**Hand-over after the visit to the feed and fertiliser plant**

They stack filled paper sacks by hand and can't find people for it. They want a column palletizing robot, supplied with its sack gripper, pick-up conveyor and pallet places. Other plants have the same problem; we plan on 60 machines a year.

- **Sacks:** from 20 kg (420 × 590 × 90 mm) to 50 kg (440 × 980 × 155 mm). Payload 50 kg. The paper is porous and dusty and must not tear.
- **Rate:** 350 sacks an hour, averaged over a full pallet, for 4,000 hours a year. Ten years to the first overhaul.
- **Pallets:** their own steel ones, 1,000 × 1,300 × 150 mm. One stands on each side of the machine, long side front to back, with 2.9 m between centres; the forklift lanes fix that. Sacks may lie flush with any pallet edge. The stack ends 1.8 m above the floor.
- **Infeed:** the bagging line delivers from the front, 370 mm above the floor.
- **Room:** the lowest roof beam is at 3.75 m. The whole delivery, without pallets, may weigh 1,800 kg.
- **Supplies:** 400 V three-phase with 6.9 kW free on the board, and air at 6 bar.
- **Safety:** after an emergency stop, a mains failure or a loss of air, the load must stay up and the sack must stay held. The site builds the fence.
- **Later tools:** they want to fit other grippers, so the wrist needs the standard robot flange, ISO 9409-1, 100 mm bolt circle with six M8.
- **Surroundings:** indoors, with dust from the sacks all day.
- **Price:** about 35,000 euros ex works, conveyor included. Above that they keep stacking by hand.

How it is made, and by whom, is open.

**Design reasoning**

**What the sacks and pallets ask**

350 sacks an hour leaves 10.3 s a cycle. I set the pallet centres 1,445 and 1,450 mm to the sides of the column and 240 and 130 mm forward of it. The smallest sack, flush in the far corner, then has its centre 1,735 mm out and 595 mm forward, a radius of 1,834 mm. The wrist travels from 600 to 1,850 mm.

The sack and a 56 kg gripper put 106 kg on the wrist, 122 kg with the trolley. With an arm of about 153 kg centred near 0.82 m, the slewing ring sees (122 × 1.85 + 153 × 0.82) × 9.81 = 3.4 kN m.

**Turning the whole column**

The arm could slew on its lift carriage, round a fixed column. Sack places at the pallets' rear corners lie up to 203° apart, and a column close behind the arm's hinge would stand in that sweep. So the column itself turns on a ball slewing ring. This costs little: a 181 kg tube, 300 mm square, makes up only 181 × 0.292² / 3 = 5 kg m² of an estimated 606 kg m² at full reach.

One stop post on the pedestal leaves 330° of working sweep. The arm can therefore be parked behind the machine.

**A base that fits between the pallets**

The pallets leave 1,895 mm between them. The base is 1,840 mm wide and clears the left guide beam by 10 mm. A 40 mm slab of that size would weigh 1.2 t, which breaks the mass limit once the rest of the machine is added. I use an H of two plate girders and two box beams, anchored to the floor.

**Reaching out without a tail**

A beam that slides in and out past the column would stand 1.25 m further out behind it when drawn in. Instead, a trolley runs under a fixed arm of two 80 × 120 × 4 mm tubes, with 160 mm between them for the wrist motor. At full reach the 122 kg bends the pair by 1,197 × 1,600³ / (3 × 206,000 × 5.89 × 10⁶) = 1.3 mm.

**Lifting on 6.9 kW**

The loaded arm weighs 275 kg, or 2.7 kN. The 3 kW servo with its 20:1 worm gearbox gives 14.3 × 20 × 0.88 / 0.0911 = 2,760 N at its rating, so without a counterweight just raising the arm at a steady speed would use nearly all of it. Six 50 mm plates and two 25 mm yokes, 270 mm square, make 0.27² × 0.35 × 7,850 = 200 kg. The drive then holds about 0.7 kN. The counterweight runs inside the column, and its size sets the 300 mm tube.

A ball screw would keep the lift compact. At 0.95 m/s and 20 mm lead it must turn at 2,850 rpm, and a 2 m screw of 28 mm core whirls below 2,000 rpm even with both ends clamped. Two 12B roller chains over 30-tooth sprockets do the work, and either one alone bears the loaded arm about ten times over.

**Guides that last ten years**

The carriage is little taller than the arm, so its guide blocks sit only 225 mm apart. At full reach they take an estimated 2.95 kN m: 2.95 / 0.225 / 2 = 6.6 kN each, or about 8.5 kN while the lift accelerates. A wider spacing would lengthen carriage and column alike. I take size 35 roller blocks with C = 73.1 kN: 100 km × (73.1 / (1.5 × 8.5))^(10/3) = 33,700 km. Ten years of 1.4 million cycles at about 1.8 m each is 25,000 km.

Rollers forgive little bow. The rail seats are therefore stress-relieved with the column and milled after welding.

**Holding porous paper**

Suction leaks through dusty, porous paper, and side clamps squeeze the sack. Two combs of eleven fingers reach under it instead, between the conveyor's rollers. Rollers and fingers share an 85 mm pitch; an 18 mm finger in a 35 mm gap has 8.5 mm on each side.

With half the sack and half the press plate's 120 N on the fingertips, a jaw needs (245 + 60) × 0.162 = 49 N m. Its 63 mm air cylinder gives 92 N m. Electric jaws would add two more drives, which the price does not allow.

At 90°/s and 1.85 m the sack is thrown outward at 4.6 m/s², or 228 N. With friction of 0.4 its weight alone holds 196 N, so a plate presses on it with 120 N. Fingers and plate then hold 0.4 × (490 + 120 + 120) = 292 N. Slewing at peak torque pulls with up to 50 × 7.6 = 380 N, so the controller must keep a held sack below 292 / 50 = 5.8 m/s².

The opening fingertips swing 56 mm below the sack's underside, so the sack is released above its neighbours. It falls 175 mm for the thinnest sack and about 240 mm for the thickest.

**Slew, reach and wrist**

- **Slew:** an 11 N m servo through 134:1 gives 1,300 N m, with a 2,000 N m peak. The teeth then carry 2,000 / 0.2275 / cos 20° = 9.4 kN. The reducer's bearings take 12.5 kN.
- **Reach:** a 750 W servo, a 10:1 planetary reducer and a toothed belt give 620 N, which is 5 m/s² on 122 kg.
- **Wrist:** 2.4 × 80 × 0.63 = 121 N m from a strain-wave unit whose own bearing takes 450 N m of tilt. A reach move brings 106 × 5 × 0.4 = 212 N m. Slewing at peak torque, full speed and full reach accelerates the load at up to 7.6 m/s² and brings 106 × 7.6 × 0.4 = 322 N m.

**Sixty a year**

This volume pays for no castings or press tools. Frames are laser-cut plate and sawn tube, welded, with seats machined afterwards. Covers are flat, folded or rolled sheet. Shafts and pins are turned. Servos, reducers, guides, ring, chains, cylinders and rollers are bought.

**Cables, air and stopping**

Cables rise through the slewing centre with slack for the twist, run up a duct on the column, and reach arm and trolley through two cable chains of 75 mm radius. A coil in a drum feeds the gripper.

All four servos have spring-applied brakes. The lift brake holds 20 × 20 / 0.091 = 4.4 kN. Check valves on the jaw and press cylinders trap their air.

**Assembly and service**

1. Anchor the base, then fit the slew drive, ring and column.
2. Run the guide blocks on from above, and only then screw in the top buffers.
3. Lower the counterweight in and fit the head. Its cheeks are set on the bench so that the shaft turns freely, then dowelled.
4. Fit the carriage, the arm with its trolley, and the gripper, then the cables and covers. The conveyor and the pallets' guide beams come last.

For chain work the carriage rests on a rod pushed through the column. A hand hole reaches the counterweight's anchors.

**Check against the brief**

- **Payload 50 kg:** met in normal running, with the sack's acceleration limited to 5.8 m/s²: the wrist bearing then sees 106 × 5.8 × 0.4 = 246 of its 450 N m. Stops are still open, as told below.
- **Sack sizes:** to be tested for the widest. There are 450 mm between the finger bars, which leaves it 5 mm on each side, and a soft sack may spread. The press stops on sacks 80 to 170 mm thick. The side guides must be set for each sack.
- **Untorn paper:** to be tested, because of the fall.
- **Dust:** to be tested. The slewing ring and wrist bearing are sealed and the guide blocks have wipers, but the lift rails are open below the arm. If the wipers don't keep the dust out, a second bellows must cover them there.
- **Rate:** to be tested. The worst cycle is lift 1.9, slew 1.7, open 0.4, rise 0.3, slew back 1.7, lower 1.9 and close 0.4 s: 8.3 s before settling, and up to 0.3 s more for the gentler slew with a sack.
- **Ten years:** to be tested. The lift guides reach it by calculation, as long as the slew does not accelerate while the lift moves. The lives of the chains, belt, gearboxes, slewing ring, arm guides and welds have yet to be worked out.
- **Pallets:** met. Their centres are 2,895 mm apart, and the furthest sack place is at 1,834 of 1,850 mm. A short sack, which hangs off the gripper's middle, must point outward there.
- **Stack of 1.8 m:** met. The fingers need 1,970 mm and reach 2,123 mm.
- **Infeed:** met, rollers at 368 mm on levelling feet.
- **Roof:** met, 3,366 mm.
- **Mass:** the estimate is 1,410 kg; adding up the pieces gives nearer 1,590 kg. Both are under the limit but leave out the control cabinet, which isn't in the model yet and may weigh 210 kg at most; to be weighed.
- **Power:** to be tested. The motors are rated at 6.85 kW together; losses and the 24 V supply come on top, but the axes need not all pull fully at once. Their joint draw over a cycle must be worked out, and the drives limited to keep it under 6.9 kW.
- **Air at 6 bar:** met, the jaws' 92 N m is at that pressure, against 49 N m needed.
- **Load held after a stop or failure:** not met for the sack. Brakes hold the axes, and check valves hold the jaws shut and the press plate down. Without its valve the plate would lose its air and leave 196 N of friction; with it, plate and fingers still hold 292 N. The sack is pulled with up to 380 N by a slew stop at full speed and reach, though, and with up to 50 × 1,200 / 122 = 492 N by a reach stop at peak force, so it may slide lengthwise on the fingers. The press's force and the braking of slew and reach must be worked out so that no stop or mains failure pulls harder than they hold, even with both axes moving at once and the lift braking on its way up, which takes weight off the fingers. Gentler braking lengthens the stopping distance. There is no fall catch; the second chain is the safeguard.
- **Tool flange:** met, with the 100 mm bolt circle with six M8, the dowel, the 125 mm outer pilot and the 63 mm recess in the middle. Without the recess, a tool that centres there would need an adapter. The wrist hub is 30 mm thick, so that the heads of its own eight screws sink 1 mm below the recess's floor. Each of their holes takes 16.2 mm of the recess's rim and leaves π × 63 / 8 − 16.2 = 8.5 mm: eight even lands, a third of the rim, which still centre a tool.
- **Price:** not costed. Air jaws, stock tube, folded covers and the worm gearbox serve it. Hand-breaking the large plates' edges adds work. The whole delivery, control cabinet included, must be costed against the 35,000 euros before release.

Weak spots:

- A stop of the reach axis at the 1,600 N that its gearing allows could tilt the wrist bearing with up to 550 N m, so the drive's peak is limited to 1,200 N, which brings 106 × 1,200 / 122 × 0.4 = 417 N m. With the slew at full speed too, it could still be 106 × (9.8 + 4.6) × 0.4 = 611 N m, so the braking must be worked out for the bearing as well.
- The slew damper takes 920 J against an estimated 902 J. 2% is too little on an estimate: the turning inertia must be worked out piece by piece, and a larger damper fitted if it comes out higher.
- The bellows covers the rails only above the arm. It must be heat-welded to fold from 2,000 to 170 mm.
- A 590 mm sack at the end stop hangs 202 mm off the gripper's middle, which the controller must allow for.

The model that follows does not yet have this press force and braking, and the machine can't be released without them.

design.py (build123d, millimetres) builds the pieces and their assembly, and ends with product, the parts list, where each made piece names the folder of its shop programs. Its other words: bodies: what moves as one, the first standing still; joins: how the copies of a body hold; joints: a tree, each at 0 in the pose drawn; stops: copies that meet at the end of a range; loops: pins that close a linkage; couples: gears, screws, belts and cables; springs: their two ends; cables: drawn only; order: each copy with the way it comes from, and how far; show: about six seconds of the product at work; stands: false if it is held, hung or bolted down; mounted: what a wall, door or bench holds; slings: cloth or cord fast to two bodies; carries: the load of its use; yearly: how many are made in a year; spec: the ratings, loads, sizes and flows of such a product; drives: what moves each axis; tools: tool points with their payload; tolerances: datums, sizes and fits that matter, by piece. Part 1 of 6:

FILE: design.py
"""Four-axis column bag palletizer (slew, lift, reach, wrist) with its sack gripper, pick-up conveyor and pallet places."""

import math

from build123d import *


# ---------------------------------------------------------------- pose and travel
SLEW_POSE, ARM_Z, RADIUS_POSE = 8, 1320, 1240  # the arm's angle to the base, its underside, the wrist's radius
SLEW_SWEEP, LIFT_DOWN, LIFT_STROKE = 330, 525, 1800  # working travel
SLEW_MIDDLE, SLEW_ZONE = 150, 5  # the dead sector lies behind the left pallet; the slow zone at each end holds no place for a sack
RADIUS_MIN, RADIUS_MAX, JAW_OPEN, PRESS_STROKE = 600, 1850, 45, 100
SLEW_OVER, LIFT_OVER, REACH_OVER = 1, 15, 10  # from each end of the working travel to the buffer
LIFT_TRIP, REACH_TRIP = 8, 5  # from each end of the working travel to where the overtravel switch trips
LIFT_LOW, LIFT_HIGH = -LIFT_DOWN - LIFT_OVER, LIFT_STROKE - LIFT_DOWN + LIFT_OVER

# ---------------------------------------------------------------- metric screws and fits
PITCH = {4: 0.7, 5: 0.8, 6: 1, 8: 1.25, 10: 1.5, 12: 1.75, 16: 2}
CLEAR = {4: 4.5, 5: 5.5, 6: 6.6, 8: 9, 10: 11, 12: 13.5, 16: 17.5}
CAP_HEAD = {4: 7, 5: 8.5, 6: 10, 8: 13, 10: 16, 12: 18, 16: 24}
BUTTON_HEAD = {4: (7.6, 2.2), 5: (9.5, 2.75), 6: (10.5, 3.3), 8: (14, 4.4)}
HEXAGON = {6: (10, 5.2), 12: (18, 10.8), 16: (24, 14.8)}  # across flats, height of the nut
WASHER, CLAMPING_WASHER = {8: (8.4, 16, 1.6), 10: (10.5, 20, 2)}, (13, 35, 5)  # ISO 7089; DIN 6340
SUNK_HEAD = 2.24  # ISO 10642, times the thread
LOCK_COLLAR = {12: (16.9, 14.4, 3.6), 16: (22.6, 19.2, 4.8)}  # ISO 7040: diameter at the hexagon and at the top, height
KEY = {14: (5, 2), 19: (6, 2.5), 20: (6, 2.5), 22: (6, 2.5), 24: (8, 3), 32: (10, 3), 35: (10, 3), 40: (12, 3)}  # DIN 6885: width, height over the shaft
KEY_H, KEY_TOP = 8, 0.3  # height of the 10 and 12 mm keys, room over a key
LEAD, PLAY, GRIP = 0.5, 0.05, 0.02  # lead-in chamfer; running clearance, taken off the shaft; interference of bearings, bushes and dowels
SWITCH_D, SWITCH_PITCH, SWITCH_L, SHORT_SWITCH_L, SWITCH_HOLE, SWITCH_GAP = 12, 1, 80, 50, 12.5, 5  # M12 x 1 barrel sensors, set by their nuts
# Profile dampers: diameter, height, stud, its length, joules. Each set stops its axis from full speed, loaded and with the drive pushing
SLEW_BUFFER, BUFFER, TOP_BUFFER, SMALL_BUFFER = (82, 74, 16, 14, 920), (54, 47, 10, 12, 200), (47, 41, 10, 12, 170), (34, 30, 6, 10, 85)
DOWEL_D, DOWEL_L, SMALL_DOWEL_D, SMALL_DOWEL_L = 10, 30, 8, 20
EDGE_BREAK, CORNER_R = 0.3, 2  # on the cut edges and corners that a hand meets


def both(value):
    return -value, value


def grid(xs, ys):
    return [(x, y) for x in xs for y in ys]


def row(count, pitch, middle=0):
    return [middle + (k - (count - 1) / 2) * pitch for k in range(count)]


def polar(radius, angle):
    return radius * math.cos(math.radians(angle)), radius * math.sin(math.radians(angle))


def circle_of(d, count, start=0):
    return [polar(d / 2, start + 360 * k / count) for k in range(count)]


def runner_holes(size):
    return grid(*(both(pitch / 2) for pitch in size[3]))


# ---------------------------------------------------------------- base
BASE_W, BASE_L = 1840, 2100
CROSS_W, CROSS_H, CROSS_WALL, CROSS_R, CROSS_CAP_T = 150, 250, 5, 8, 4
CROSS_Y = (BASE_L - CROSS_W) / 2
SOLE_T, SOLE_LIP, SOLE_TAB, ANCHOR_Y = 12, 20, 80, 130
SOLE_JACKS, JACK_D, JACK_L = grid(both(530), [-ANCHOR_Y]), 12, 35  # levelling screws
SOLE_ANCHORS = grid(both(800), [ANCHOR_Y])  # for M16 floor anchors, which are left out with the floor
BASE_TOP = SOLE_T + CROSS_H
GIRDER_X, GIRDER_W, GIRDER_L, FLANGE_T, WEB_T = 315, 260, BASE_L - 2 * CROSS_W, 10, 8
WEB_H, RIB_W, RIB_Y, RIB_SNIPE = CROSS_H - 2 * FLANGE_T, (GIRDER_W - WEB_T) / 2 - 10, 260, 12

# ---------------------------------------------------------------- pedestal and slew
FOOT_W, FOOT_L, FOOT_T, FOOT_OPENING = 760, 840, 12, 590
FOOT_BOLTS = grid((230, 355), both(375)) + grid([355], both(150))  # on the right girder; the left is the same, turned
PEDESTAL_W, WALL_T, WALL_H, TOP_W, TOP_T = 650, 8, 226, 670, 15
WALL_Z = BASE_TOP + FOOT_T
PEDESTAL_TOP = WALL_Z + WALL_H + TOP_T
INLET_D, INLET_H, VENT_D = 54, 98, 22
HATCH, HATCH_LIP, HATCH_T = (360, 150), 22, 2  # in the right and the rear wall
HATCH_SCREWS = grid(row(3, 170), [WALL_H / 2 + v for v in both((HATCH[1] + HATCH_LIP) / 2)])
CABLE_BORE = 150  # through the slew centre; a key reaches the cable clamp's screws through it
SEAT_OD, SEAT_ID, SEAT_T, SEAT_EARS = 620, 544, 24, circle_of(516, 4, 45)
SKIM, CLAMP_HOLE = 1, 8  # faced off the seats after welding; for the screws that hold the work meanwhile
RING_OD, RING_RACE, RING_H, RING_WIDTH = 616, 544, 56, 45  # four-point slewing ring
RING_BOLTS, RING_SINK, RING_THREAD = 20, 13, 26
OUTER_BOLTS, INNER_BOLTS = circle_of(590, RING_BOLTS, 180 / RING_BOLTS), circle_of(505, RING_BOLTS, 180 / RING_BOLTS)
OUTER_DOWELS, INNER_DOWELS, RING_NIPPLES = circle_of(590, 2, 36), circle_of(505, 2, 90), (0, 108)
RING_Z = PEDESTAL_TOP + SEAT_T
MODULE, RING_TEETH, PINION_TEETH, SHIFT, BACKLASH = 5, 91, 17, 0.4, 0.2
PINION_Y, PINION_W, PINION_SEAT = MODULE * (RING_TEETH - PINION_TEETH) / 2, 40, 30
END_WASHER_D, END_WASHER_T, END_WASHER_SINK = 56, 7, 10 * SUNK_HEAD
SLEW_PLATE_W, SLEW_PLATE_L, SLEW_PLATE_T, SLEW_WINDOW = 220, 144, 15, 148
SLEW_PLATE_SCREWS, SLEW_SLOT = grid(both(95), (-45, 10)), 4  # slots in the pedestal set the backlash, through the rear hatch
SLEW_PLATE_DOWELS = grid(both(95), [-17.5])  # reamed through plate and pedestal once the backlash is set; they take the teeth's force
STOP_ANGLE, STOP_RADIUS, POST_T, POST_HEAD, POST_FOOT = 45, 455, 30, 72, (360, 450)  # the slew stop, on the pedestal's rear corner
POST_GUSSET, POST_GUSSET_T, POST_GUSSET_AT = (45, 80, 15, 12), 25, 385
DOG_T, DOG_FOOT, DOG_ARC, DOG_ROOT, DOG_NECK, DOG_SCREWS = 50, (266, 310), 38, 100, 32, [polar(285, a) for a in row(3, 14)]
CAM_RADIUS, CAM_W, CAM_T, CAM_ARC = 112, 24, 25, 16  # a switch sees the cam in each slow zone
DOG_ANGLE, CAM_ANGLE = STOP_ANGLE + 180 - SLEW_MIDDLE, -SLEW_MIDDLE
SLEW_SWITCHES = [polar(CAM_RADIUS, angle) for angle in both(SLEW_SWEEP / 2 - SLEW_ZONE + CAM_ARC / 2)[::-1]]
BASE_BOX, BASE_BOX_Y = (260, 100, 150), -130
BASE_EARTH, MAST_EARTH, ARM_EARTH, EARTH_LUG = (195, -100), (30, -222), (15, 215), (22, 2, 4)  # M6 studs on bare steel; reach, thickness and height of the lug
GUARD_D, GUARD_H, GUARD_T, GUARD_GAP = 670, 80, 2, 2
NIPPLE_PORT_Z, NIPPLE_PORT_D = SEAT_T + RING_H / 2, 20  # for the grease gun
LUG_W, LUG_H, LUG_HOLES, LUG_ANGLES = 20, 75, (37, 64), (55, 145, 235, 325)

# ---------------------------------------------------------------- mast
TABLE_D, TABLE_BORE, TABLE_T, TABLE_Z = 610, 108, 24, RING_Z + RING_H
CABLE_CLAMP, CABLE_CLAMP_SCREWS, CLAMPED_CABLES = (150, 32, 20), grid(both(65), [0]), (10, 10, 10, 11, 7, 8, 4, 5)
CABLE_LANES = row(len(CLAMPED_CABLES), 13)
TABLE_KEY_HOLES, KEY_HOLE_D = [polar(295, angle) for angle in (108, 144)], 12  # a key reaches the outer ring's screws as the mast turns
TABLE_ISLAND, TABLE_DRAINS = 440, circle_of(320, 4, 45)  # left as rolled inside the faced seat
GREASE_PORT, GREASE_PORT_D = (192, 0), 44  # over the pinion when the arm points along the conveyor
MAST_W, MAST_WALL, MAST_R, MAST_L, MAST_Z = 300, 8, 12, 2500, TABLE_Z + TABLE_T
FACE, MAST_TOP = MAST_W / 2, MAST_Z + MAST_L
GUSSET_T, HEEL, TOE = 8, (110, 130, 45, 25), (75, 70, 15, 15)  # length, height, height at the tip, width at the top
GUSSET_AT = FACE - MAST_R - GUSSET_T / 2
MAST_PORT_D, MAST_PORTS = 44, (75, 125)  # cable ways behind the duct
PLUG_AT, PLUG_D = (-110, 2130), 20
HAND_HOLE_Z, HAND_HOLE_D, HAND_COVER_D, HAND_COVER_SCREWS = 620, 120, 160, circle_of(142, 4, 45)  # at the chains' anchors when the counterweight is down
SENSOR_Y, SPARE_HOLES, AIR_PORT = 60, row(3, 55, 465), (-20, 110, 16)
PARKING_AT, PARKING_HOLE = (-57, 1945), 26  # through front and back: the raised carriage rests on the parking rod while its chains are worked on
PARKING_D, PARKING_L, PARKING_STUD, PARKING_RUN_OUT, PARKING_EYE, PARKING_SOCKET = 25, 440, (16, 20), 3, (8, 15), (40, 190)  # it is kept screwed into the turntable
DUMP_VALVE, DUMP_AT, DUMP_SCREWS, DUMP_PORT = (40, 62, 30), (117, 44), grid(both(12), [0]), (68, 62)
REGULATOR_Y, REGULATOR_H, REGULATOR_SCREWS = -100, 260, grid(both(25), [45])
RAIL_Y, RAIL_SEAT_W, RAIL_SEAT_T, RAIL_SEAT_BAR, RAIL_GAP, RAIL_END = 110, 50, 15, 20, 10, 20
# Profile rails: width, height, pitch, holes, screw, depth of the sink. Blocks: width, height over the seat, length, hole pitches along and across, thread depth.
LIFT_RAIL, LIFT_BLOCK = (34, 30.2, 40, 59, 8, 12), (70, 48, 151.5, (72, 50), 12)  # size 35 roller guide with long blocks
ARM_RAIL, ARM_BLOCK = (23, 22, 60, 26, 6, 9), (48, 36, 84, (35, 35), 8)  # size 25
LIFT_RAIL_L, ARM_RAIL_L = (rail[2] * (rail[3] - 1) + 2 * RAIL_END for rail in (LIFT_RAIL, ARM_RAIL))
CAP_FRONT, CAP_BACK, CAP_W, CAP_T = -252, 172, 352, 12
FLANGE_FRONT = -165  # the bellows passes it to the cap, and the lift blocks pass it on their way onto the rails
CAP_SCREWS, BELLOWS_SCREWS = grid(row(3, 125, -10), both(164)), grid([-223], both(110))
CAP_TOP = MAST_TOP + 2 * CAP_T
FLANGE_RIB, FLANGE_RIB_T, FLANGE_RIBS = (24, 45, 6, 6), 6, (-115, -35)
CAP_BUFFERS = [(100, 100), (-100, -100)]  # the counterweight's upper stop
DUCT_X, DUCT_W, DUCT_H, DUCT_T, DUCT_FROM, DUCT_L = 30, 50, 32, 1.5, 45, 1205  # in two lengths
DUCT_HOLES, SPACER_D, SPACER_WALL = row(3, 400, DUCT_L / 2), 10, 2
DUCT_SCREWS = [DUCT_FROM + k * DUCT_L + z for k in range(2) for z in DUCT_HOLES]
BRANCH_Z, BRANCH_FROM, CONDUIT_D, CONDUIT_BORE, CONDUIT_CLIP = 2010, (19, -165), 32, 28, (-36, 2040)
BUFFER_POST_D, WEIGHT_BUFFERS, UPPER_STOP, UPPER_STOP_Y = 50, [(100, 70), (-100, -70)], (50, 32, 25), 58
FLAG_W, FLAG_T, FLAG_SPAN, FLAG_SCREWS = 20, 10, (-60, 100), row(4, 30)  # its long end points to the working travel

# ---------------------------------------------------------------- lift head and counterweight
CHAIN_PITCH, CHAIN_ROLLER, CHAIN_Y, SPROCKET_TEETH, TOOTH_W = 19.05, 12.07, 20, 30, 11  # ISO 606 12B-1
SPROCKET_R = CHAIN_PITCH / 2 / math.sin(math.pi / SPROCKET_TEETH)
HEAD_X, HEAD_H = -91, 95  # the rear strands hang on the mast's axis
HEAD_Z, CHAIN_X = CAP_TOP + HEAD_H, HEAD_X - SPROCKET_R
CHEEK_FRONT, CHEEK_BACK, CHEEK_H, CHEEK_T, CHEEK_Y = -138, 86, 200, 20, 40
CHEEK_FEET, CHEEK_DOWELS, ROOF_SCREWS, FRONT_SCREWS = (-100, -20, 40), (-60, 10), row(3, 85, -26), row(4, 50, 5)
CHEEK_WINDOW, ROOF_T, FRONT_T, FRONT_HOLES = (-103, 10, 36, 130), 10, 4, ((140, 72), (62, 46))
HEAD_BEARING, HEAD_SHAFT_D, HEAD_END_D, HEAD_COLLAR_D = (40, 80, 18), 40, 35, 50  # 6208
COVER_D, COVER_T, SPIGOT, COVER_SCREWS = 116, 8, 3, circle_of(98, 4)
HEAD_SEAT_BORE, END_FLOAT = HEAD_BEARING[1] + 0.02, 0.6  # H7: the outer rings slide, and the cover leaves them room
HEAD_OUT = CHEEK_Y + CHEEK_T
HUB_FROM, HUB_TO = 5, HEAD_OUT - SPIGOT - HEAD_BEARING[2]
HEAD_KEY_L, GEAR_KEY_L = 32, 70
GEARBOX_W, GEARBOX_FLANGE, GEARBOX_SCREWS, WORM_AT, WORM_D = 130, (164, 12), grid(both(68), both(25)), (100, -63, 68), 25
GEARBOX_D, GEAR_COVER_SPAN, GEAR_COVER_SCREWS = 124, (-100, 85), circle_of(96, 4, 45)
STAND_X, STAND_L, STAND_T, STAND_LEG, STAND_SCREWS, STAND_PAD = 60, 80, 4, 30, grid(both(25), [20]), (76, 22, 4)
HEAD_SHAFT_END = HEAD_OUT + GEARBOX_W - 20
RISER_Y, RISER_NOTCH, RISERS = -164, (34, 22), ((8, 11), (-8, 7))  # the lift servo's cables stay outside the mast, out of the counterweight's way
RISER_CLAMP, RISER_CLAMP_SCREWS = (64, 22, 20), grid(both(25), [0])
WEIGHT_W, WEIGHT_T, WEIGHT_PLATES, YOKE_T, SHOE_T, SHOE_PLAY = 270, 50, 6, 25, 15, 1.5
TIE_RODS, TIE_ROD_L, SLEEVE = [(80, -80), (-80, 80)], 430, (18, 30, SHOE_T)  # steel sleeves carry the rods' clamping force through the shoes
WEIGHT_H = WEIGHT_PLATES * WEIGHT_T + 2 * (SLEEVE[2] + YOKE_T)
RUN_BY = 40  # left under the counterweight with the carriage on its top buffers, for the chains' stretch
ANCHOR_D, ANCHOR_SHANK, ANCHOR_HEAD_D, ANCHOR_HEAD_L, ANCHOR_FLAT_L, ANCHOR_EYE, ANCHOR_PIN, ANCHOR_RUN_OUT = 12, 42, 20, 32, 22, 23, 5.8, 6
LONG_SHANK, LONG_THREAD, TAKE_UP = 160, 80, 45  # on the carriage; the take-up is more than two links
ANCHOR_SLEEVE, SLEEVE_HEAD = (13, 20, 50), (36, 12)  # brings the nuts out under the carriage, where a spanner reaches them
ANCHOR_SPRING, SPRING_POCKET = (3, 24, 5, 45, 30), 26  # wire, outside, coils, free and fitted length; it drops the sleeve of a slack or broken chain

# ---------------------------------------------------------------- carriage and arm; heights count from the arm's underside
CARRIAGE_X = -FACE - RAIL_SEAT_T - LIFT_BLOCK[1]
CARRIAGE_W, CARRIAGE_T, CARRIAGE_LOW, CARRIAGE_HIGH = 340, 20, -15, 340
LIFT_BLOCKS, CARRIAGE_LEG = grid(both(RAIL_Y), (25, 250)), 15  # a leg at each side seats the lower block over its whole length
LIFT_BLOCK_SCREWS = [(u + a, v + b) for u, v in LIFT_BLOCKS for b, a in runner_holes(LIFT_BLOCK)]
CARRIAGE_ISLAND = 146  # left as rolled between the blocks' seats
LIFT_BLOCK_SINK, LIFT_SWITCH_AT, LIP_SCREWS = 10, (-SENSOR_Y, 90), grid(both(60), [CARRIAGE_HIGH - 9])
EAR_Y, EAR_H, EAR_MID, EAR_NOTCH, EAR_SCREWS = 280, 90, 235, (24, 54), both(36)
ANCHOR_BAR, ANCHOR_BAR_Z, STOP_BLOCK, STOP_BLOCK_Y = (47, 80, 40), 34, (47, 34, 40), 55
CHAIN_SWITCHES, CHAIN_SWITCH_GAP, SWITCH_WINDOW = grid(both(CHAIN_Y), [26]), 2, 26  # each sees its chain's sleeve while the chain is taut
FLAG_HEIGHTS = [ARM_Z + LIFT_SWITCH_AT[1] - MAST_Z + z for z in (-LIFT_DOWN - LIFT_TRIP - FLAG_SPAN[1], LIFT_STROKE - LIFT_DOWN + LIFT_TRIP + FLAG_SPAN[1])]
ROOT_X, ROOT_T, ROOT_H, ARM_W, ARM_H = CARRIAGE_X - CARRIAGE_T, 20, 316, 336, 320
ROOT_SCREWS = grid(both(RAIL_Y), [270]) + grid(both(30), [290]) + grid(both(50), (30, 155))
ROOT_DOWELS, ROOT_EDGE_SCREWS = grid(both(RAIL_Y), [208]), row(3, 115, 160)
TIP_X, END_T, END_H, END_SHOWN, NOSE_SCREWS = -2000, 10, 170, 122, grid(row(3, 135), [140])
BEAM_W, BEAM_H, BEAM_WALL, BEAM_R, BEAM_Y = 80, 120, 4, 8, 120  # two tubes, the wrist runs between them
BEAM_FROM, BEAM_TO = ROOT_X - ROOT_T, TIP_X + END_T
TROLLEY_ENDS, TROLLEY_W, TROLLEY_T, TROLLEY_BUFFER_Y = (-100, 155), 292, 16, 25
STRIP_W, STRIP_T, STRIP_BAR = 35, 8, 12
STRIP_Z = TROLLEY_T + ARM_BLOCK[1]
BEAM_Z = STRIP_Z + STRIP_T
BEAM_TOP, BEAM_IN, BEAM_OUT = BEAM_Z + BEAM_H, BEAM_Y - BEAM_W / 2, BEAM_Y + BEAM_W / 2
ARM_RAIL_X = BEAM_TO + 15 + ARM_RAIL_L / 2
KNEE, KNEE_T = (190, 55, 12, 12), 5
TIE_T, TIE_H, TIE_X = 15, 120, REACH_OVER - RADIUS_MIN + TROLLEY_ENDS[1] + SMALL_BUFFER[1]
REACH_SWITCH_Z, REACH_CAM = 90, (40, 20, 8)
HOOD_T, HOOD_BEND, NOSE_KNEE, HOOD_GAP = 1.5, 2, 175, 1
HOOD_SCREWS, HOOD_SCREW_H, HOOD_LUG, HOOD_LUG_T = row(6, 285, -1230), 35, (25, 85), ARM_W / 2 - BEAM_OUT
HOOD_PORT, HOOD_PORT_D, HOOD_SLOT = (-285, EAR_MID), 38, 30  # the slot lets the hood slide off its cables
RATING_PLATE, RATING_PLATE_AT, RATING_STUDS = (230, 110, 1.5), (-1882, 60), grid(both(103), both(46))
STUD_D, STUD_L, STUD_HEAD, STUD_GRIP, STUD_CLEAR = 2.5, 3, (4.6, 1.7), 0.08, 2.9  # ISO 8746; its ridges stand over the drilled hole
NOSE_X, NOSE_RISE = TIP_X - HOOD_T, ARM_H - HOOD_T - HOOD_BEND - NOSE_KNEE
BELT_PITCH, BELT_TEETH, BELT_W, BELT_T, BELT_Y, BELT_Z = 8, 400, 30, 3, 122, 230  # HTD 3200-8M-30
PULLEY_TEETH, PULLEY_D, PULLEY_RIM, PULLEY_W, PULLEY_X = 28, 70, 78, 38, -365
BELT_SPAN = (BELT_TEETH - PULLEY_TEETH) * BELT_PITCH / 2
IDLER_X, PULLEY_Y, BELT_LOW = PULLEY_X - BELT_SPAN, BELT_Y - PULLEY_W / 2, BELT_Z - PULLEY_D / 2
DRIVE_PLATE_T, DRIVE_PLATE_Y, DRIVE_PLATE_H, DRIVE_PLATE_END = 10, BEAM_IN + BEAM_R, 108, -417
IDLER_PLATE, IDLER_SLOT, JACK_LUG, JACK_Y = (-62, 45, -100, 28, 10), 24, (22, 64, 10), 91
IDLER_BEARING, AXLE_COLLAR_D, AXLE_SHOULDER_D, AXLE_TAIL = (15, 32, 9), 40, 19, 34  # 6002
SMALL_WASHER_T, PULLEY_WASHER_D = 3, 30
BELLOWS_W, BELLOWS_DEPTH, PLEAT, PLEATS, BELLOWS_T = 350, 76, 40, 34, 1
TOP_FRAME_T, FOOT_FRAME_T, LIP_T = 8, 3, 16  # the lip sets the folds clear of the top buffers
BELLOWS_X, BELLOWS_Z = ROOT_X - LIP_T, ARM_Z + CARRIAGE_HIGH + FOOT_FRAME_T

# ---------------------------------------------------------------- cable chains
TRACK_W, TRACK_H, TRACK_WALL, TRACK_PITCH, TRACK_END, TRACK_TAB, TRACK_PIVOT, TRACK_GRIP = 54, 26, 1.6, 40, 50, 4, 10, 14
TRACK_R = 75  # 7.5 times the thickest cable
MAST_TRACK_X, MAST_TRACK_Y, MAST_TRACK_TOP, MAST_TRACK_BEND, MAST_TRACK_END = -50, -218, 1880, 1090, ARM_Z + 130
ARM_TRACK_Y, ARM_TRACK_FIXED, ARM_TRACK_BEND = -72, -1050, -1500  # it lies on its side, on a tray over the wrist
TRACK_SCREWS, SHEET_SCREW, TRACK_MOUNT_T, TRACK_ARM_T = both(10), 4, 8, 4  # M4 holds in 4 mm sheet
# Place across the chain, and diameter. Mast: reach power, signals, wrist power, air. Arm: wrist encoder, valves, air, reach switch, wrist power.
MAST_LANES, ARM_LANES = ((18, 10), (6, 10), (-6, 10), (-18, 8)), ((-20, 6), (-11.5, 6), (-2, 8), (7, 5), (17.5, 10))
RUN_CLAMP, RUN_CLAMP_EDGE, TRACK_ARM_CLAMPS = (20, 18), 12, (-65, -190)  # length and height; from the outer cables to the screws
TRAY_SPAN, TRAY_T, TRAY_LOW, TRAY_Z, TRAY_EDGE, TRAY_GAP = (-1900, -560), 2, 140, 216, 16, 0.5
TRAY_SCREWS, TRAY_CLAMP_AT, TRAY_LANES = grid(row(6, 250, sum(TRAY_SPAN) / 2), [155]), (-580, -133), ((-6, 10), (6, 8))
ARM_BOX, ARM_BOX_AT = (160, 100, 60), (-730, -75)  # on the tray, for signals only

# ---------------------------------------------------------------- drives
# Servos: flange, pilot, bolt circle, screw, shaft, its length, length of the frame, of the brake, of the encoder.
SLEW_SERVO = (130, 110, 145, 8, 22, 55, 160, 45, 36)
LIFT_SERVO = (130, 110, 145, 8, 24, 55, 175, 45, 36)
REACH_SERVO = WRIST_SERVO = (80, 70, 90, 5, 19, 35, 92, 35, 26)
SERVO_FLANGE_T, HUB_WALL, HUB_SCREW_Z, HUB_SCREW_L = 10, 10, 13, 8
# Planetary reducers: flange, pilot, bolt circle, screw, shaft, its shoulder, its end, length of the case.
SLEW_REDUCER = (142, 130, 165, 10, 40, PINION_SEAT, PINION_SEAT + PINION_W - 1, 185)
REACH_REDUCER = (90, 80, 100, 6, 20, PULLEY_Y - DRIVE_PLATE_Y, PULLEY_Y - DRIVE_PLATE_Y + PULLEY_W - 1, 98)
SLEW_RATIO, LIFT_RATIO, REACH_RATIO, WRIST_RATIO = 25, 20, 10, 80
REDUCER_FLANGE_T, SLEW_SERVO_TURN = 20, -45  # turned, the slew servo's flange lets a driver pass to the reducer's screws

# ---------------------------------------------------------------- trolley and wrist
ARM_BLOCKS = grid((-50, 90), both(BEAM_Y))
ARM_BLOCK_SCREWS = [(x + a, y + b) for x, y in ARM_BLOCKS for a, b in runner_holes(ARM_BLOCK)]
ARM_BLOCK_SINK, HOSE_HOLE = 7, (112, 24, 22)
BRACKET_X, BRACKET_W, BRACKET_Y, BRACKET_FOOT = 113, 60, 58, 19
BRACKET_SCREWS, BELT_BRACKET_T, TRACK_BRACKET_T = grid(both(20), [33]), 8, 4
BELT_POST, BELT_POST_Y = (80, 20), 56
BELT_POST_SCREWS, BELT_POST_DOWELS = (grid(both(x), [BELT_POST_Y]) for x in (28, 10))
TOW_X, TOW_W, TOW_LOW = 93, 40, 140  # the bracket on the post that tows the cable chain
REACH_CAMS = [BRACKET_X - radius for radius in (RADIUS_MAX + REACH_TRIP + REACH_CAM[0] / 2, RADIUS_MIN - REACH_TRIP - REACH_CAM[0] / 2)]
CLAMP_T, CLAMP_W, CLAMP_SCREWS = 8, 58, grid(both(18), both(22))
WAVE_D, WAVE_FLANGE_T, WAVE_PILOT, WAVE_NOSE, WAVE_OUTPUT_D, WAVE_BACK_D = 160, 20, 127, 44, 90, 110  # size 40 strain-wave unit
WAVE_SCREWS, OUTPUT_SCREWS, OUTPUT_PILOT, ADAPTER_T = circle_of(144, 8, 22.5), circle_of(68, 8, 22.5), 32, 20
WAVE_CUP_D, WAVE_CUP_Z, WAVE_HUB_D, WAVE_SCREW_Z, OUTPUT_THREAD = 102, -12, 31, 29, 16
SEAL_CORD, SEAL_SEAT, KEY_PLUG, KEY_PLUG_DEPTH = 1.5, (2, 1.15), (8, 1, 8), 11  # O-rings, width and depth of their seats; thread, pitch and length of the plug
HUB_L, HUB_FLANGE_T, HUB_SINK = 30, 24, (17.5, 19)  # the screws' heads lie below the recess's floor
TOOL_D, TOOL_RECESS, TOOL_SCREWS, TOOL_DOWEL = 125, (63, 8), circle_of(100, 6, 30), (50, 0)  # outer pilot, recess, bolt circle and dowel of ISO 9409-1-100-6-M8
TOOL_Z = TROLLEY_T - WAVE_NOSE - HUB_L
KEEPER_W, KEEPER_T, KEEPER_SCREWS = 30, 3, grid(both(7), [-77])
KEEPER_PATH = [(-68, 0), (-93, 0), (-93, -40), (-198, -40), (-198, -80)]
HOSE_CLAMP, HOSE_CLAMP_Y, CLAMPED_HOSES = (24, 34, 32), -122, ((6, -13), (8, -22))  # diameter and depth of cable and hose
HOSE_CLAMP_SCREWS = grid([0], [HOSE_CLAMP_Y + y for y in both(11)])

# ---------------------------------------------------------------- gripper; heights count from the tool flange
NECK_FLANGE_D, NECK_FLANGE_T, NECK_D, NECK_WALL, NECK_L = 170, 12, 140, 5, 54
DECK_T, DECK_TOP = 8, -NECK_FLANGE_T - NECK_L
FRAME_W, FRAME_L, TUBE_W, TUBE_H, TUBE_WALL, TUBE_R, CYLINDER_Y = 550, 645, 25, 50, 2, 3, 110
FRAME_TOP = DECK_TOP - DECK_T
FRAME_LOW, FRAME_END_Y = FRAME_TOP - TUBE_H, (FRAME_L - TUBE_W) / 2
DECK_SLOT = (234, 0, 108, 16)
DRUM_D, DRUM_H, DRUM_T, DRUM_PORT, DRUM_SAG = 380, 65, 1.5, (24, 24), 0.5
VALVE_X, VALVE, VALVE_SCREWS = 240, (56, 116, 42), grid([-14], both(66))
PAD, PILLOW_H, PILLOW_FOOT, PILLOW_SCREWS, PILLOW_W = (104, 21, 12), 28, 10, both(40), 26  # KP004
JAW_X, JAW_Z = 225, FRAME_LOW - PAD[2] - PILLOW_H
JAW_SHAFT_D, JOURNAL_D, JAW_SHOULDER = 25, 20, FRAME_END_Y - PILLOW_W / 2
INSERT_D, INSERT_W, INSERT_SCREW = 30, 34, 30
JAW_SHAFT_L = 2 * (JAW_SHOULDER + INSERT_W + 2)
JAW_ARMS, JAW_ARM_T, JAW_ARM_L, JAW_HUB_D = (*both(175), *both(280)), 12, 155, 48
BAR_W, BAR_H, BAR_WALL, BAR_L = 20, 40, 2, 880
FINGERS, FINGER_PITCH, FINGER_W, FINGER_T, FINGER_DROP, FINGER_R, FINGER_L = 11, 85, 18, 10, 60, 25, 172
FINGER_TOP = JAW_Z - JAW_ARM_L - BAR_H - FINGER_DROP + FINGER_T / 2
LEVER_L, LEVER_W, EYE_D, EYE_T, BUSH_D = 66, 28, 36, 15, 18
PIN_D, FORK_W, FORK_GAP, FORK_THROAT, FORK_NOSE = 16, 32, 16, 32, 19  # ISO 8140 clevis for M16 x 1.5
REAR_FORK_W, REAR_FORK_GAP, REAR_FORK_THROAT = 70, 40, 20  # ISO 15552 MP2 clevis, bore 63
BOSS_D, BOSS_L = 28, REAR_FORK_GAP - 1
PIN_HEAD, CLIP_GROOVE, CLIP_D, CLIP_T, PIN_TAIL = (22, 4), 12, 23, 1.3, 3  # DIN 6799 12
LEVER_ANGLE = -90 - JAW_OPEN / 2
LEVER_PIN = (JAW_X + polar(LEVER_L, LEVER_ANGLE)[0], JAW_Z + polar(LEVER_L, LEVER_ANGLE)[1])
CYLINDER_PIN = (-104, FRAME_LOW - 42)
CYLINDER_SPAN = math.dist(CYLINDER_PIN, LEVER_PIN)
CYLINDER_TILT = math.degrees(math.atan2(CYLINDER_PIN[1] - LEVER_PIN[1], LEVER_PIN[0] - CYLINDER_PIN[0]))
CYLINDER_W, CYLINDER_BORE, CYLINDER_ROD, CYLINDER_STROKE, CYLINDER_FROM, CYLINDER_L = 75, 63, 20, 50, 32, 171  # ISO 15552, 63 x 50
CHECK_VALVE, PILOT_Z = (26, 12, 52), (-12, -20)  # on each port; the pilot tubes cross between them
PORT_D, PORT_PITCH, PORT_L = 16.66, 1.337, 8  # G3/8
PRESS_BODY, PRESS_SCREWS, PRESS_PLATE, PRESS_PLATE_SCREWS = (112, 48, 138), grid(both(88), both(15)), (280, 110, 3, 22), grid(both(25), [0])
PRESS_TOOL_Z, REED = FRAME_TOP - PRESS_BODY[2] - 22, (28, 6, 5)

# ---------------------------------------------------------------- conveyor and pallet places
CONVEYOR_X, CONVEYOR_Y, CONVEYOR_W = -116, -1255, 650  # its middle, the first roller, between the sides
ROLLERS, ROLLER_D, ROLLER_Z, MOTOR_ROLLER = 23, 50, 343, 9
ROLLER_YS = [-k * FINGER_PITCH for k in range(ROLLERS)]
ROLLER_HEAD_D, ROLLER_HEAD_L, ROLLER_AXLE_D, ROLLER_END = 43, 34, 14, 6
MOTOR_STUB, MOTOR_SLOT = (12, 1, 11, 18, 6), 11.2  # the motor roller's hollow axle end: thread, pitch, across flats, length, bore
FOOT_LUG = (50, 36, 6)  # to the hole for an M10 floor anchor, width, thickness
SIDE_T, SIDE_LOW, SIDE_TOP, DRIVE_SIDE_TOP, SIDE_FLANGE, SIDE_END = 4, 245, 365, 378, 54, 30
NOTCH_W, NOTCH_LOW = 39, 295
BELT_GUARD, BELT_GUARD_T, BELT_GUARD_SCREWS = (40, 28), 2, row(8, 3 * FINGER_PITCH, -11 * FINGER_PITCH)
BELT_GUARD_SLOT = 7  # along the guard; takes up the scatter of the long row of screws
LEG_W, LEG_WALL, LEG_R, LEG_LOW, LEG_PLATE_T, LEG_YS = 50, 3, 4, 62, 12, [-k * FINGER_PITCH for k in (0.5, 16.5, 21.5)]
LEG_X, PHOTOCELL_X = CONVEYOR_W / 2 + SIDE_T - LEG_W / 2 - 2, 100
ROLLER_TOP, END_STOP_H = ROLLER_Z + ROLLER_D / 2, 20
LANE_X, LANE_W, LANE_FROM, LANE_Z = -85, 460, -15 * FINGER_PITCH, ROLLER_TOP + 63  # the side guides lead the sack to where the open jaws clear the belt guard
SIDE_GUIDE_H, SIDE_GUIDE_T, SIDE_GUIDE_PATH = 110, 2, [(0, 0), (510, 0), (610, 25)]
SIDE_PAD, SIDE_PAD_Z, GUIDE_POST_W, GUIDE_POST_YS = (60, 40, 4), SIDE_LOW + 2 * SIDE_T, 20, [-k * FINGER_PITCH for k in (17.5, 20.5)]
SIDE_PAD_X, GUIDE_ARM_W, GUIDE_ARM_T, GUIDE_ARM_END = CONVEYOR_W / 2 + SIDE_T + SIDE_PAD[2], 30, 5, 420
PAD_SCREWS, PAD_YS = grid([0], (11, 29)), (*GUIDE_POST_YS, -19.5 * FINGER_PITCH)
FLATTENER_D, FLATTENER_L, FLATTENER_AXLE_D, FLATTENER_Y, FLATTENER_Z = 89, 430, 20, PAD_YS[-1], 565
UPRIGHT_T, UPRIGHT_TOP, UPRIGHT_SLOT = 8, 680, (495, 640)
GUIDE_W, GUIDE_WALL, GUIDE_R, GUIDE_L, GUIDE_HOLES, GUIDE_PORT_D = 100, 4, 6, 1500, both(550), 25
PALLET_W, PALLET_L, PALLET_H, PALLET_LEG = 1000, 1300, 150, 50
PALLETS, SPARE_PALLET, PALLET_TOP = ((-1445, -240), (1450, -130)), (2520, 60), GUIDE_W + PALLET_H
SACK, SMALL_SACK, HELD_SACK = (450, 630, 108), (420, 590, 90), (446, 980, 154)
STACKS = {"Sack": (SACK, (-1500, -255), 4), "Small sack": (SMALL_SACK, (1390, -195), 5)}  # size, middle, layers


# ================================================================ features that many pieces use
UPRIGHT = (Align.CENTER, Align.CENTER, Align.MIN)
SUNK = (Align.CENTER, Align.CENTER, Align.MAX)
CORNER = (Align.MIN, Align.MIN)
CUT = Mode.SUBTRACT
X, Y, Z = Vector(1, 0, 0), Vector(0, 1, 0), Vector(0, 0, 1)


def face(origin, out, across=None):
    """A place whose z points out of a face."""
    return Location(Plane(origin, x_dir=across or (Y if abs(out.X) > 0.9 else X), z_dir=out))


def level(z):
    return Pos(0, 0, z)


def drill(on, spots, d, depth):
    with Locations(*[on * Pos(*spot) for spot in spots]):
        Cylinder(d / 2, depth, align=SUNK, mode=CUT)


def tap(on, spots, d, depth):
    """Blind threads, drilled three pitches deeper."""
    drill(on, spots, d, depth)
    drill(on, spots, d - PITCH[d], depth + 3 * PITCH[d])


def dowel_holes(on, spots, d):
    """Blind, reamed one and a half diameters deep."""
    drill(on, spots, d, 1.5 * d)


def lead_in(on, spots, d):
    with Locations(*[on * Pos(*spot) for spot in spots]):
        Cone(d / 2, d / 2 + LEAD, LEAD, align=SUNK, mode=CUT)


def break_edges(part, t, seams=()):
    """Both sides of a blank of thickness t. Screw holes stay square, and so do butt-welded edges, which lie in the planes of the seams."""
    rims = [edge for side in part.faces() if all(abs(e.length - t) > 1e-3 for e in side.edges()) for edge in side.edges()]
    cut = [edge for edge in rims if rims.count(edge) == 1 and not (edge.is_closed and edge.radius < CAP_HEAD[16] / 2)]
    chamfer([edge for edge in cut if not any(seam.contains(edge.center()) for seam in seams)], EDGE_BREAK)


def break_ends(part, axis):
    """Both ends of a tube or a rolled band, inside and out."""
    chamfer(part.faces().filter_by(axis).edges(), EDGE_BREAK)


def round_bar(d, z0, z1, on=Pos(), mode=Mode.ADD):
    with Locations(on * level(z0)):
        Cylinder(d / 2, z1 - z0, align=UPRIGHT, mode=mode)


def block(xs, ys, zs, mode=Mode.ADD):
    with Locations(tuple(sum(span) / 2 for span in (xs, ys, zs))):
        Box(*(abs(b - a) for a, b in (xs, ys, zs)), mode=mode)


def holes(spots, d):
    with Locations(*spots):
        Circle(d / 2, mode=CUT)


def outline(points, plane=Plane.XY):
    with BuildSketch(plane) as sketch:
        with BuildLine():
            Polyline(*points, close=True)
        make_face()
    return sketch.sketch


def lathe_section(points):
    """Half a section, as (diameter, z), to revolve about z."""
    return outline([(d / 2, z) for d, z in points], Plane.XZ)


def tube_section(w, h, wall, r, plane=Plane.XY):
    with BuildSketch(plane) as sketch:
        RectangleRounded(w, h, r)
        RectangleRounded(w - 2 * wall, h - 2 * wall, r - wall, mode=CUT)
    return sketch.sketch


def notched_square(w, circle, screw, plane=Plane.XY):
    """A drive's frame, its corners cut back for the screws."""
    corner = polar(circle / 2, 45)[0] - CAP_HEAD[screw] / 2 - 1
    with BuildSketch(plane) as sketch:
        Rectangle(w, w)
        with Locations(*grid(*[both(corner + w / 2)] * 2)):
            RectangleRounded(w, w, CAP_HEAD[screw] / 2, mode=CUT)
    return sketch.sketch


def bent_section(path, t, r):
    """Sheet of thickness t on the left of a path in the y-z plane, bent with the inner radius r."""
    points = [Vector(p) for p in path]
    ways = [(b - a).normalized() for a, b in zip(points, points[1:])]
    lefts = [Vector(-w.Y, w.X) for w in ways]
    mitres = [lefts[0], *((a + b) / (1 + a.dot(b)) for a, b in zip(lefts, lefts[1:])), lefts[-1]]
    others = [p + m * t for p, m in zip(points, mitres)]
    with BuildSketch(Plane.YZ) as sketch:
        with BuildLine():
            Polyline(*points, *others[::-1], close=True)
        make_face()
        for k, (a, b) in enumerate(zip(ways, ways[1:]), 1):
            inner, outer = (others[k], points[k]) if a.cross(b).Z > 0 else (points[k], others[k])
            fillet(sketch.vertices().sort_by_distance(inner)[0], r)
            fillet(sketch.vertices().sort_by_distance(outer)[0], r + t)
    return sketch.sketch


def gusset_outline(length, height, tip, top):
    return outline([(0, 0), (length, 0), (length, tip), (top, height), (0, height)])


def involute_teeth(teeth, root, tip, backlash, start=0):
    """The outline of a spur wheel of the slew stage, with the middle of a tooth at the angle start."""
    pressure = math.radians(20)
    pitch = MODULE * teeth / 2
    base = pitch * math.cos(pressure)
    half = (math.pi / 2 + 2 * SHIFT * math.tan(pressure)) / teeth - backlash / 2 / pitch

    def flank(radius):
        roll = math.acos(min(base / radius, 1))
        return math.degrees(half + math.tan(pressure) - pressure - math.tan(roll) + roll)

    foot = max(base, root)
    radii = [foot + (tip - foot) * k / 4 for k in range(5)] if foot > root else [foot, (foot + tip) / 2, tip]
    with BuildSketch() as sketch:
        with BuildLine():
            for middle in (start + 360 * k / teeth for k in range(teeth)):
                for side in both(1):
                    points = [polar(r, middle + side * flank(r)) for r in radii]
                    for k in range(0, len(points) - 1, 2):
                        ThreePointArc(*points[k:k + 3])
                    if foot > root:
                        Line(points[0], polar(root, middle + side * flank(foot)))
                CenterArc((0, 0), tip, middle - flank(tip), 2 * flank(tip))
                CenterArc((0, 0), root, middle + flank(foot), 360 / teeth - 2 * flank(foot))
        make_face()
    return sketch.sketch


def key_on(d, z0, z1):
    width, high = KEY[d]
    block((0, d / 2 + high), both(width / 2), (z0, z1))


def keyed_bore(d, z0, z1):
    width, high = KEY[d]
    round_bar(d, z0, z1, mode=CUT)
    block((0, d / 2 + high + KEY_TOP), both(width / 2), (z0, z1), CUT)


def key_shape(d, length, plane=Plane.XY):
    with BuildSketch(plane) as sketch:
        SlotOverall(length, KEY[d][0])
    return sketch.sketch

# ================================================================ base: an H of two plate girders and two box beams, welded
def make_sole():
    with BuildPart() as part:
        with BuildSketch():
            RectangleRounded(BASE_W, CROSS_W + 2 * SOLE_LIP, 10)
            with Locations(*[(x, y / 2) for x, y in SOLE_ANCHORS + SOLE_JACKS]):
                SlotCenterToCenter(ANCHOR_Y, SOLE_TAB, rotation=90)
            holes(SOLE_ANCHORS, 18)
        extrude(amount=SOLE_T)
        break_edges(part, SOLE_T)
        drill(level(SOLE_T), SOLE_JACKS, JACK_D, SOLE_T)
    return part.part


def make_cross_beam():
    with BuildPart() as part:
        extrude(tube_section(CROSS_W, CROSS_H, CROSS_WALL, CROSS_R, Plane.YZ), BASE_W / 2 - CROSS_CAP_T, both=True)
        break_ends(part, Axis.X)
        drill(face((0, CROSS_W / 2, 0), Y), [(0, 0)], 8, CROSS_WALL)  # vent for welding
    return part.part


def make_beam_cap():
    with BuildPart() as part:
        with BuildSketch():
            RectangleRounded(CROSS_W - 2, CROSS_H - 2, CROSS_R - 1)
        extrude(amount=CROSS_CAP_T)
    return part.part


def make_top_flange():
    with BuildPart() as part:
        with BuildSketch():
            Rectangle(GIRDER_W, GIRDER_L)
            holes([(x - GIRDER_X, y) for x, y in FOOT_BOLTS], CLEAR[16])
        extrude(amount=FLANGE_T)
        break_edges(part, FLANGE_T)
    return part.part


def make_bottom_flange():
    with BuildPart() as part:
        with BuildSketch():
            Rectangle(GIRDER_W, GIRDER_L)
        extrude(amount=FLANGE_T)
        break_edges(part, FLANGE_T)
    return part.part


def make_girder_web():
    with BuildPart() as part:
        with BuildSketch():
            Rectangle(GIRDER_L, WEB_H)
        extrude(amount=WEB_T)
    return part.part


def make_girder_rib():
    with BuildPart() as part:
        with BuildSketch() as sketch:
            Rectangle(RIB_W, WEB_H, align=(Align.MIN, Align.CENTER))
            chamfer(sketch.vertices().group_by(Axis.X)[0], RIB_SNIPE)  # clears the web's welds
        extrude(amount=WEB_T)
    return part.part


# ================================================================ pedestal and slew drive
def make_pedestal_foot():
    with BuildPart() as part:
        with BuildSketch():
            RectangleRounded(FOOT_W, FOOT_L, 15)
            RectangleRounded(FOOT_OPENING, FOOT_OPENING, 30, mode=CUT)
            holes([(side * x, y) for x, y in FOOT_BOLTS for side in both(1)], CLEAR[16])
        extrude(amount=FOOT_T)
        break_edges(part, FOOT_T)
    return part.part


def wall_outline():
    with BuildSketch() as sketch:
        with Locations((-PEDESTAL_W / 2, 0)):
            Rectangle(PEDESTAL_W - WALL_T, WALL_H, align=CORNER)
    return sketch.sketch


def make_pedestal_wall(port=VENT_D):
    with BuildPart() as part:
        with BuildSketch():
            add(wall_outline())
            holes([(0, INLET_H)], port)
        extrude(amount=WALL_T)
        break_edges(part, WALL_T)
    return part.part


def make_pedestal_front():
    return make_pedestal_wall(INLET_D)


def make_hatch_wall():
    with BuildPart() as part:
        with BuildSketch():
            add(wall_outline())
            with Locations((0, WALL_H / 2)):
                RectangleRounded(*HATCH, 30, mode=CUT)
        extrude(amount=WALL_T)
        break_edges(part, WALL_T)
        drill(level(WALL_T), HATCH_SCREWS, 6, WALL_T)
    return part.part


def make_hatch_cover():
    with BuildPart() as part:
        with BuildSketch():
            with Locations((0, WALL_H / 2)):
                RectangleRounded(*(size + 2 * HATCH_LIP for size in HATCH), 12)
            holes(HATCH_SCREWS, CLEAR[6])
        extrude(amount=HATCH_T)
        break_edges(part, HATCH_T)
    return part.part


def box_ears(size):
    return grid(both(size[0] / 2 + 9), [0])


def make_pedestal_top():
    with BuildPart() as part:
        with BuildSketch():
            RectangleRounded(TOP_W, TOP_W, 8)
            Circle(CABLE_BORE / 2, mode=CUT)
            with Locations((0, PINION_Y)):
                RectangleRounded(SLEW_WINDOW, SLEW_WINDOW, 8, mode=CUT)
                with Locations(*SLEW_PLATE_SCREWS):
                    SlotCenterToCenter(SLEW_SLOT, CLEAR[10], rotation=90, mode=CUT)
        extrude(amount=TOP_T)
        break_edges(part, TOP_T)
        drill(level(TOP_T), [BASE_EARTH, *((x, y + BASE_BOX_Y) for x, y in box_ears(BASE_BOX))], 6, TOP_T)
        drill(level(TOP_T), SLEW_SWITCHES, SWITCH_HOLE, TOP_T)
        drill(level(TOP_T) * Pos(0, PINION_Y), SLEW_PLATE_DOWELS, DOWEL_D - GRIP, TOP_T)
    return part.part


def make_ring_seat():
    """Four ears on its inside clamp it while it is faced."""
    with BuildPart() as part:
        with BuildSketch():
            Circle(SEAT_OD / 2)
            Circle(SEAT_ID / 2, mode=CUT)
        extrude(amount=SEAT_T)
        with BuildSketch():
            with PolarLocations(SEAT_ID / 2, len(SEAT_EARS), 45):
                RectangleRounded(56, 36, 12)
            Circle(SEAT_ID / 2, mode=Mode.INTERSECT)
        extrude(amount=SEAT_T + SKIM)
        drill(level(SEAT_T + SKIM), SEAT_EARS, CLAMP_HOLE, SEAT_T + SKIM)
        drill(level(SEAT_T), OUTER_BOLTS, 12, SEAT_T)
        drill(level(SEAT_T), OUTER_DOWELS, DOWEL_D - GRIP, SEAT_T)
    return part.part


def make_guard_lug():
    with BuildPart() as part:
        with BuildSketch():
            Rectangle(LUG_W, LUG_W)
        extrude(amount=LUG_H)
        drill(face((LUG_W / 2, 0, 0), X), grid([0], LUG_HOLES), 5, LUG_W)
    return part.part


GUARD_HOLES = [(angle, z, CLEAR[5]) for angle in LUG_ANGLES for z in LUG_HOLES] + [(angle, NIPPLE_PORT_Z, NIPPLE_PORT_D) for angle in RING_NIPPLES]


def make_guard_band():
    with BuildPart() as part:
        with BuildSketch():
            Circle(GUARD_D / 2)
            Circle(GUARD_D / 2 - GUARD_T, mode=CUT)
        extrude(amount=GUARD_H)
        for angle, z, d in GUARD_HOLES:
            drill(Rot(0, 0, angle) * face((GUARD_D / 2 + 1, 0, z), X), [(0, 0)], d, GUARD_T + 2)
    return part.part


def make_guard_lid():
    with BuildPart() as part:
        with BuildSketch():
            Circle(GUARD_D / 2)
            Circle(TABLE_D / 2 + GUARD_GAP, mode=CUT)
        extrude(amount=GUARD_T)
        break_edges(part, GUARD_T)
    return part.part


POST_BUFFER_H, DOG_GAP = MAST_Z + DOG_T / 2 - PEDESTAL_TOP, 180 - SLEW_SWEEP / 2 - SLEW_OVER
POST_SEATS = [face((STOP_RADIUS, POST_BUFFER_H, POST_T), Z), face((STOP_RADIUS, POST_BUFFER_H, 0), -Z)]


def make_stop_post():
    """x counts from the mast's axis; a buffer stands on each face of its head."""
    (inner, outer), half = POST_FOOT, POST_HEAD / 2
    with BuildPart() as part:
        extrude(outline([(inner, 0), (outer, 0), (STOP_RADIUS + half, POST_BUFFER_H - half), (STOP_RADIUS + half, POST_BUFFER_H + half),
                         (STOP_RADIUS - half, POST_BUFFER_H + half), (inner, POST_GUSSET[1])]), POST_T)
        break_edges(part, POST_T)
        drill(POST_SEATS[0], [(0, 0)], SLEW_BUFFER[2], POST_T)
    return part.part


def make_post_gusset():
    with BuildPart() as part:
        extrude(gusset_outline(*POST_GUSSET), POST_GUSSET_T)
    return part.part


def make_stop_dog():
    """x counts from the mast's axis; its tongue widens, so that it meets each buffer square."""
    slant, reach, tip = math.radians(DOG_GAP), POST_T / 2 + SLEW_BUFFER[1], STOP_RADIUS + SLEW_BUFFER[0] / 2
    neck = (DOG_NECK / 2 + reach / math.cos(slant)) / math.tan(slant)
    inner, outer = (polar(radius, DOG_ARC / 2) for radius in DOG_FOOT)
    side = [inner, outer, (DOG_FOOT[1] + 20, DOG_ROOT / 2), (neck, DOG_NECK / 2), (tip, DOG_NECK / 2 + (tip - neck) * math.tan(slant))]
    with BuildPart() as part:
        with BuildSketch() as sketch:
            add(outline([(x, -y) for x, y in side] + side[::-1]))
            fillet(sketch.vertices().group_by(Axis.X)[-2], 15)
            Circle(DOG_FOOT[0], mode=CUT)  # clears the turntable's screws
            fillet([v for k in (0, 1, -1) for v in sketch.vertices().group_by(Axis.X)[k]], CORNER_R)
        extrude(amount=DOG_T)
        break_edges(part, DOG_T)
        drill(level(DOG_T), DOG_SCREWS, CLEAR[16], DOG_T)
    return part.part


def make_slew_cam():
    with BuildPart() as part:
        with BuildSketch():
            SlotArc(Edge.make_circle(CAM_RADIUS, start_angle=-CAM_ARC / 2, end_angle=CAM_ARC / 2), CAM_W)
        extrude(amount=CAM_T)
    return part.part


def make_slew_plate():
    _, pilot, circle, screw, *_ = SLEW_REDUCER
    with BuildPart() as part:
        with BuildSketch() as sketch:
            Rectangle(SLEW_PLATE_W, SLEW_PLATE_L)
            chamfer(sketch.vertices().group_by(Axis.Y)[-1], 35)  # clears the ring seat
            Circle(pilot / 2, mode=CUT)
        extrude(amount=SLEW_PLATE_T)
        drill(level(SLEW_PLATE_T), SLEW_PLATE_SCREWS, 10, SLEW_PLATE_T)
        drill(level(SLEW_PLATE_T), SLEW_PLATE_DOWELS, DOWEL_D - GRIP, SLEW_PLATE_T)
        drill(level(SLEW_PLATE_T), circle_of(circle, 4, 45), screw, SLEW_PLATE_T)
        lead_in(face((0, 0, 0), -Z), [(0, 0)], pilot)
    return part.part


PINION_ROOT, PINION_TIP = (MODULE * (PINION_TEETH / 2 + SHIFT + k) for k in (-1.25, 1))
PINION_FILLET = 1.5


def make_slew_pinion():
    bore = SLEW_REDUCER[4]
    with BuildPart() as part:
        with BuildSketch() as sketch:
            add(involute_teeth(PINION_TEETH, PINION_ROOT, PINION_TIP, BACKLASH))
            fillet(sketch.vertices().filter_by(lambda v: math.hypot(v.X, v.Y) < PINION_ROOT + PLAY), PINION_FILLET)
        extrude(amount=PINION_W)
        keyed_bore(bore, 0, PINION_W)
        lead_in(level(PINION_W), [(0, 0)], bore)
        lead_in(face((0, 0, 0), -Z), [(0, 0)], bore)
    return part.part


def make_pinion_washer():
    with BuildPart() as part:
        revolve(lathe_section([(CLEAR[10], 0), (END_WASHER_D, 0), (END_WASHER_D, END_WASHER_T), (END_WASHER_SINK, END_WASHER_T),
                               (CLEAR[10], END_WASHER_T - (END_WASHER_SINK - CLEAR[10]) / 2)]), Axis.Z)
    return part.part


# ================================================================ mast: tube, turntable, rail seats and top flange, welded
TABLE_DOG_SCREWS = [tuple(Vector(spot).rotate(Axis.Z, DOG_ANGLE))[:2] for spot in DOG_SCREWS]


def make_turntable():
    with BuildPart() as part:
        with BuildSketch():
            Circle(TABLE_D / 2)
        extrude(amount=TABLE_T)
        break_edges(part, TABLE_T)
        round_bar(TABLE_ISLAND, -SKIM, 0)
        drill(level(TABLE_T), [(0, 0)], TABLE_BORE, TABLE_T + SKIM)
        drill(level(TABLE_T), [GREASE_PORT], GREASE_PORT_D, TABLE_T + SKIM)
        drill(level(TABLE_T), TABLE_KEY_HOLES, KEY_HOLE_D, TABLE_T)
        drill(level(TABLE_T), TABLE_DOG_SCREWS, 16, TABLE_T)
        drill(level(TABLE_T), [PARKING_SOCKET], PARKING_STUD[0], TABLE_T + SKIM)
        drill(level(TABLE_T), INNER_DOWELS, DOWEL_D - GRIP, TABLE_T)
        drill(level(TABLE_T), CABLE_CLAMP_SCREWS, 6, TABLE_T + SKIM)
        tap(level(TABLE_T), [MAST_EARTH], 6, 12)
        drill(level(TABLE_T), TABLE_DRAINS, CLAMP_HOLE, TABLE_T + SKIM)
        drill(level(TABLE_T), INNER_BOLTS, CLEAR[12], TABLE_T)
    return part.part


MAST_FACES = face((0, -FACE, 0), -Y), face((-FACE, 0, 0), -X, -Y), face((FACE, 0, 0), X)
MAST_SIDE_SCREWS = [*grid([DUCT_X], DUCT_SCREWS), (CONDUIT_CLIP[0], CONDUIT_CLIP[1] - MAST_Z), *((DUMP_AT[0] + x, DUMP_AT[1] + z) for x, z in DUMP_SCREWS)]
MAST_BACK_SCREWS = [(REGULATOR_Y + y, REGULATOR_H + z) for y, z in REGULATOR_SCREWS] + [(y, HAND_HOLE_Z + z) for y, z in HAND_COVER_SCREWS]
MAST_FRONT_SCREWS = grid([-SENSOR_Y], SPARE_HOLES + [middle + z for middle in FLAG_HEIGHTS for z in FLAG_SCREWS])


def make_mast():
    near, front, back = MAST_FACES
    with BuildPart() as part:
        extrude(tube_section(MAST_W, MAST_W, MAST_WALL, MAST_R), MAST_L)
        drill(near, grid([DUCT_X], MAST_PORTS), MAST_PORT_D, MAST_WALL)
        drill(near, MAST_SIDE_SCREWS, 5, MAST_WALL)
        drill(near, [PLUG_AT], PLUG_D, MAST_WALL)
        drill(near, [DUMP_PORT], AIR_PORT[2], MAST_WALL)
        drill(front, MAST_FRONT_SCREWS, 6, MAST_WALL)
        drill(back, [PARKING_AT], PARKING_HOLE, MAST_W)
        drill(back, [(0, HAND_HOLE_Z)], HAND_HOLE_D, MAST_WALL)
        drill(back, [AIR_PORT[:2]], AIR_PORT[2], MAST_WALL)
        drill(back, MAST_BACK_SCREWS, 6, MAST_WALL)
    return part.part


def make_hand_cover():
    with BuildPart() as part:
        with BuildSketch():
            Circle(HAND_COVER_D / 2)
            holes(HAND_COVER_SCREWS, CLEAR[6])
        extrude(amount=HATCH_T)
    return part.part
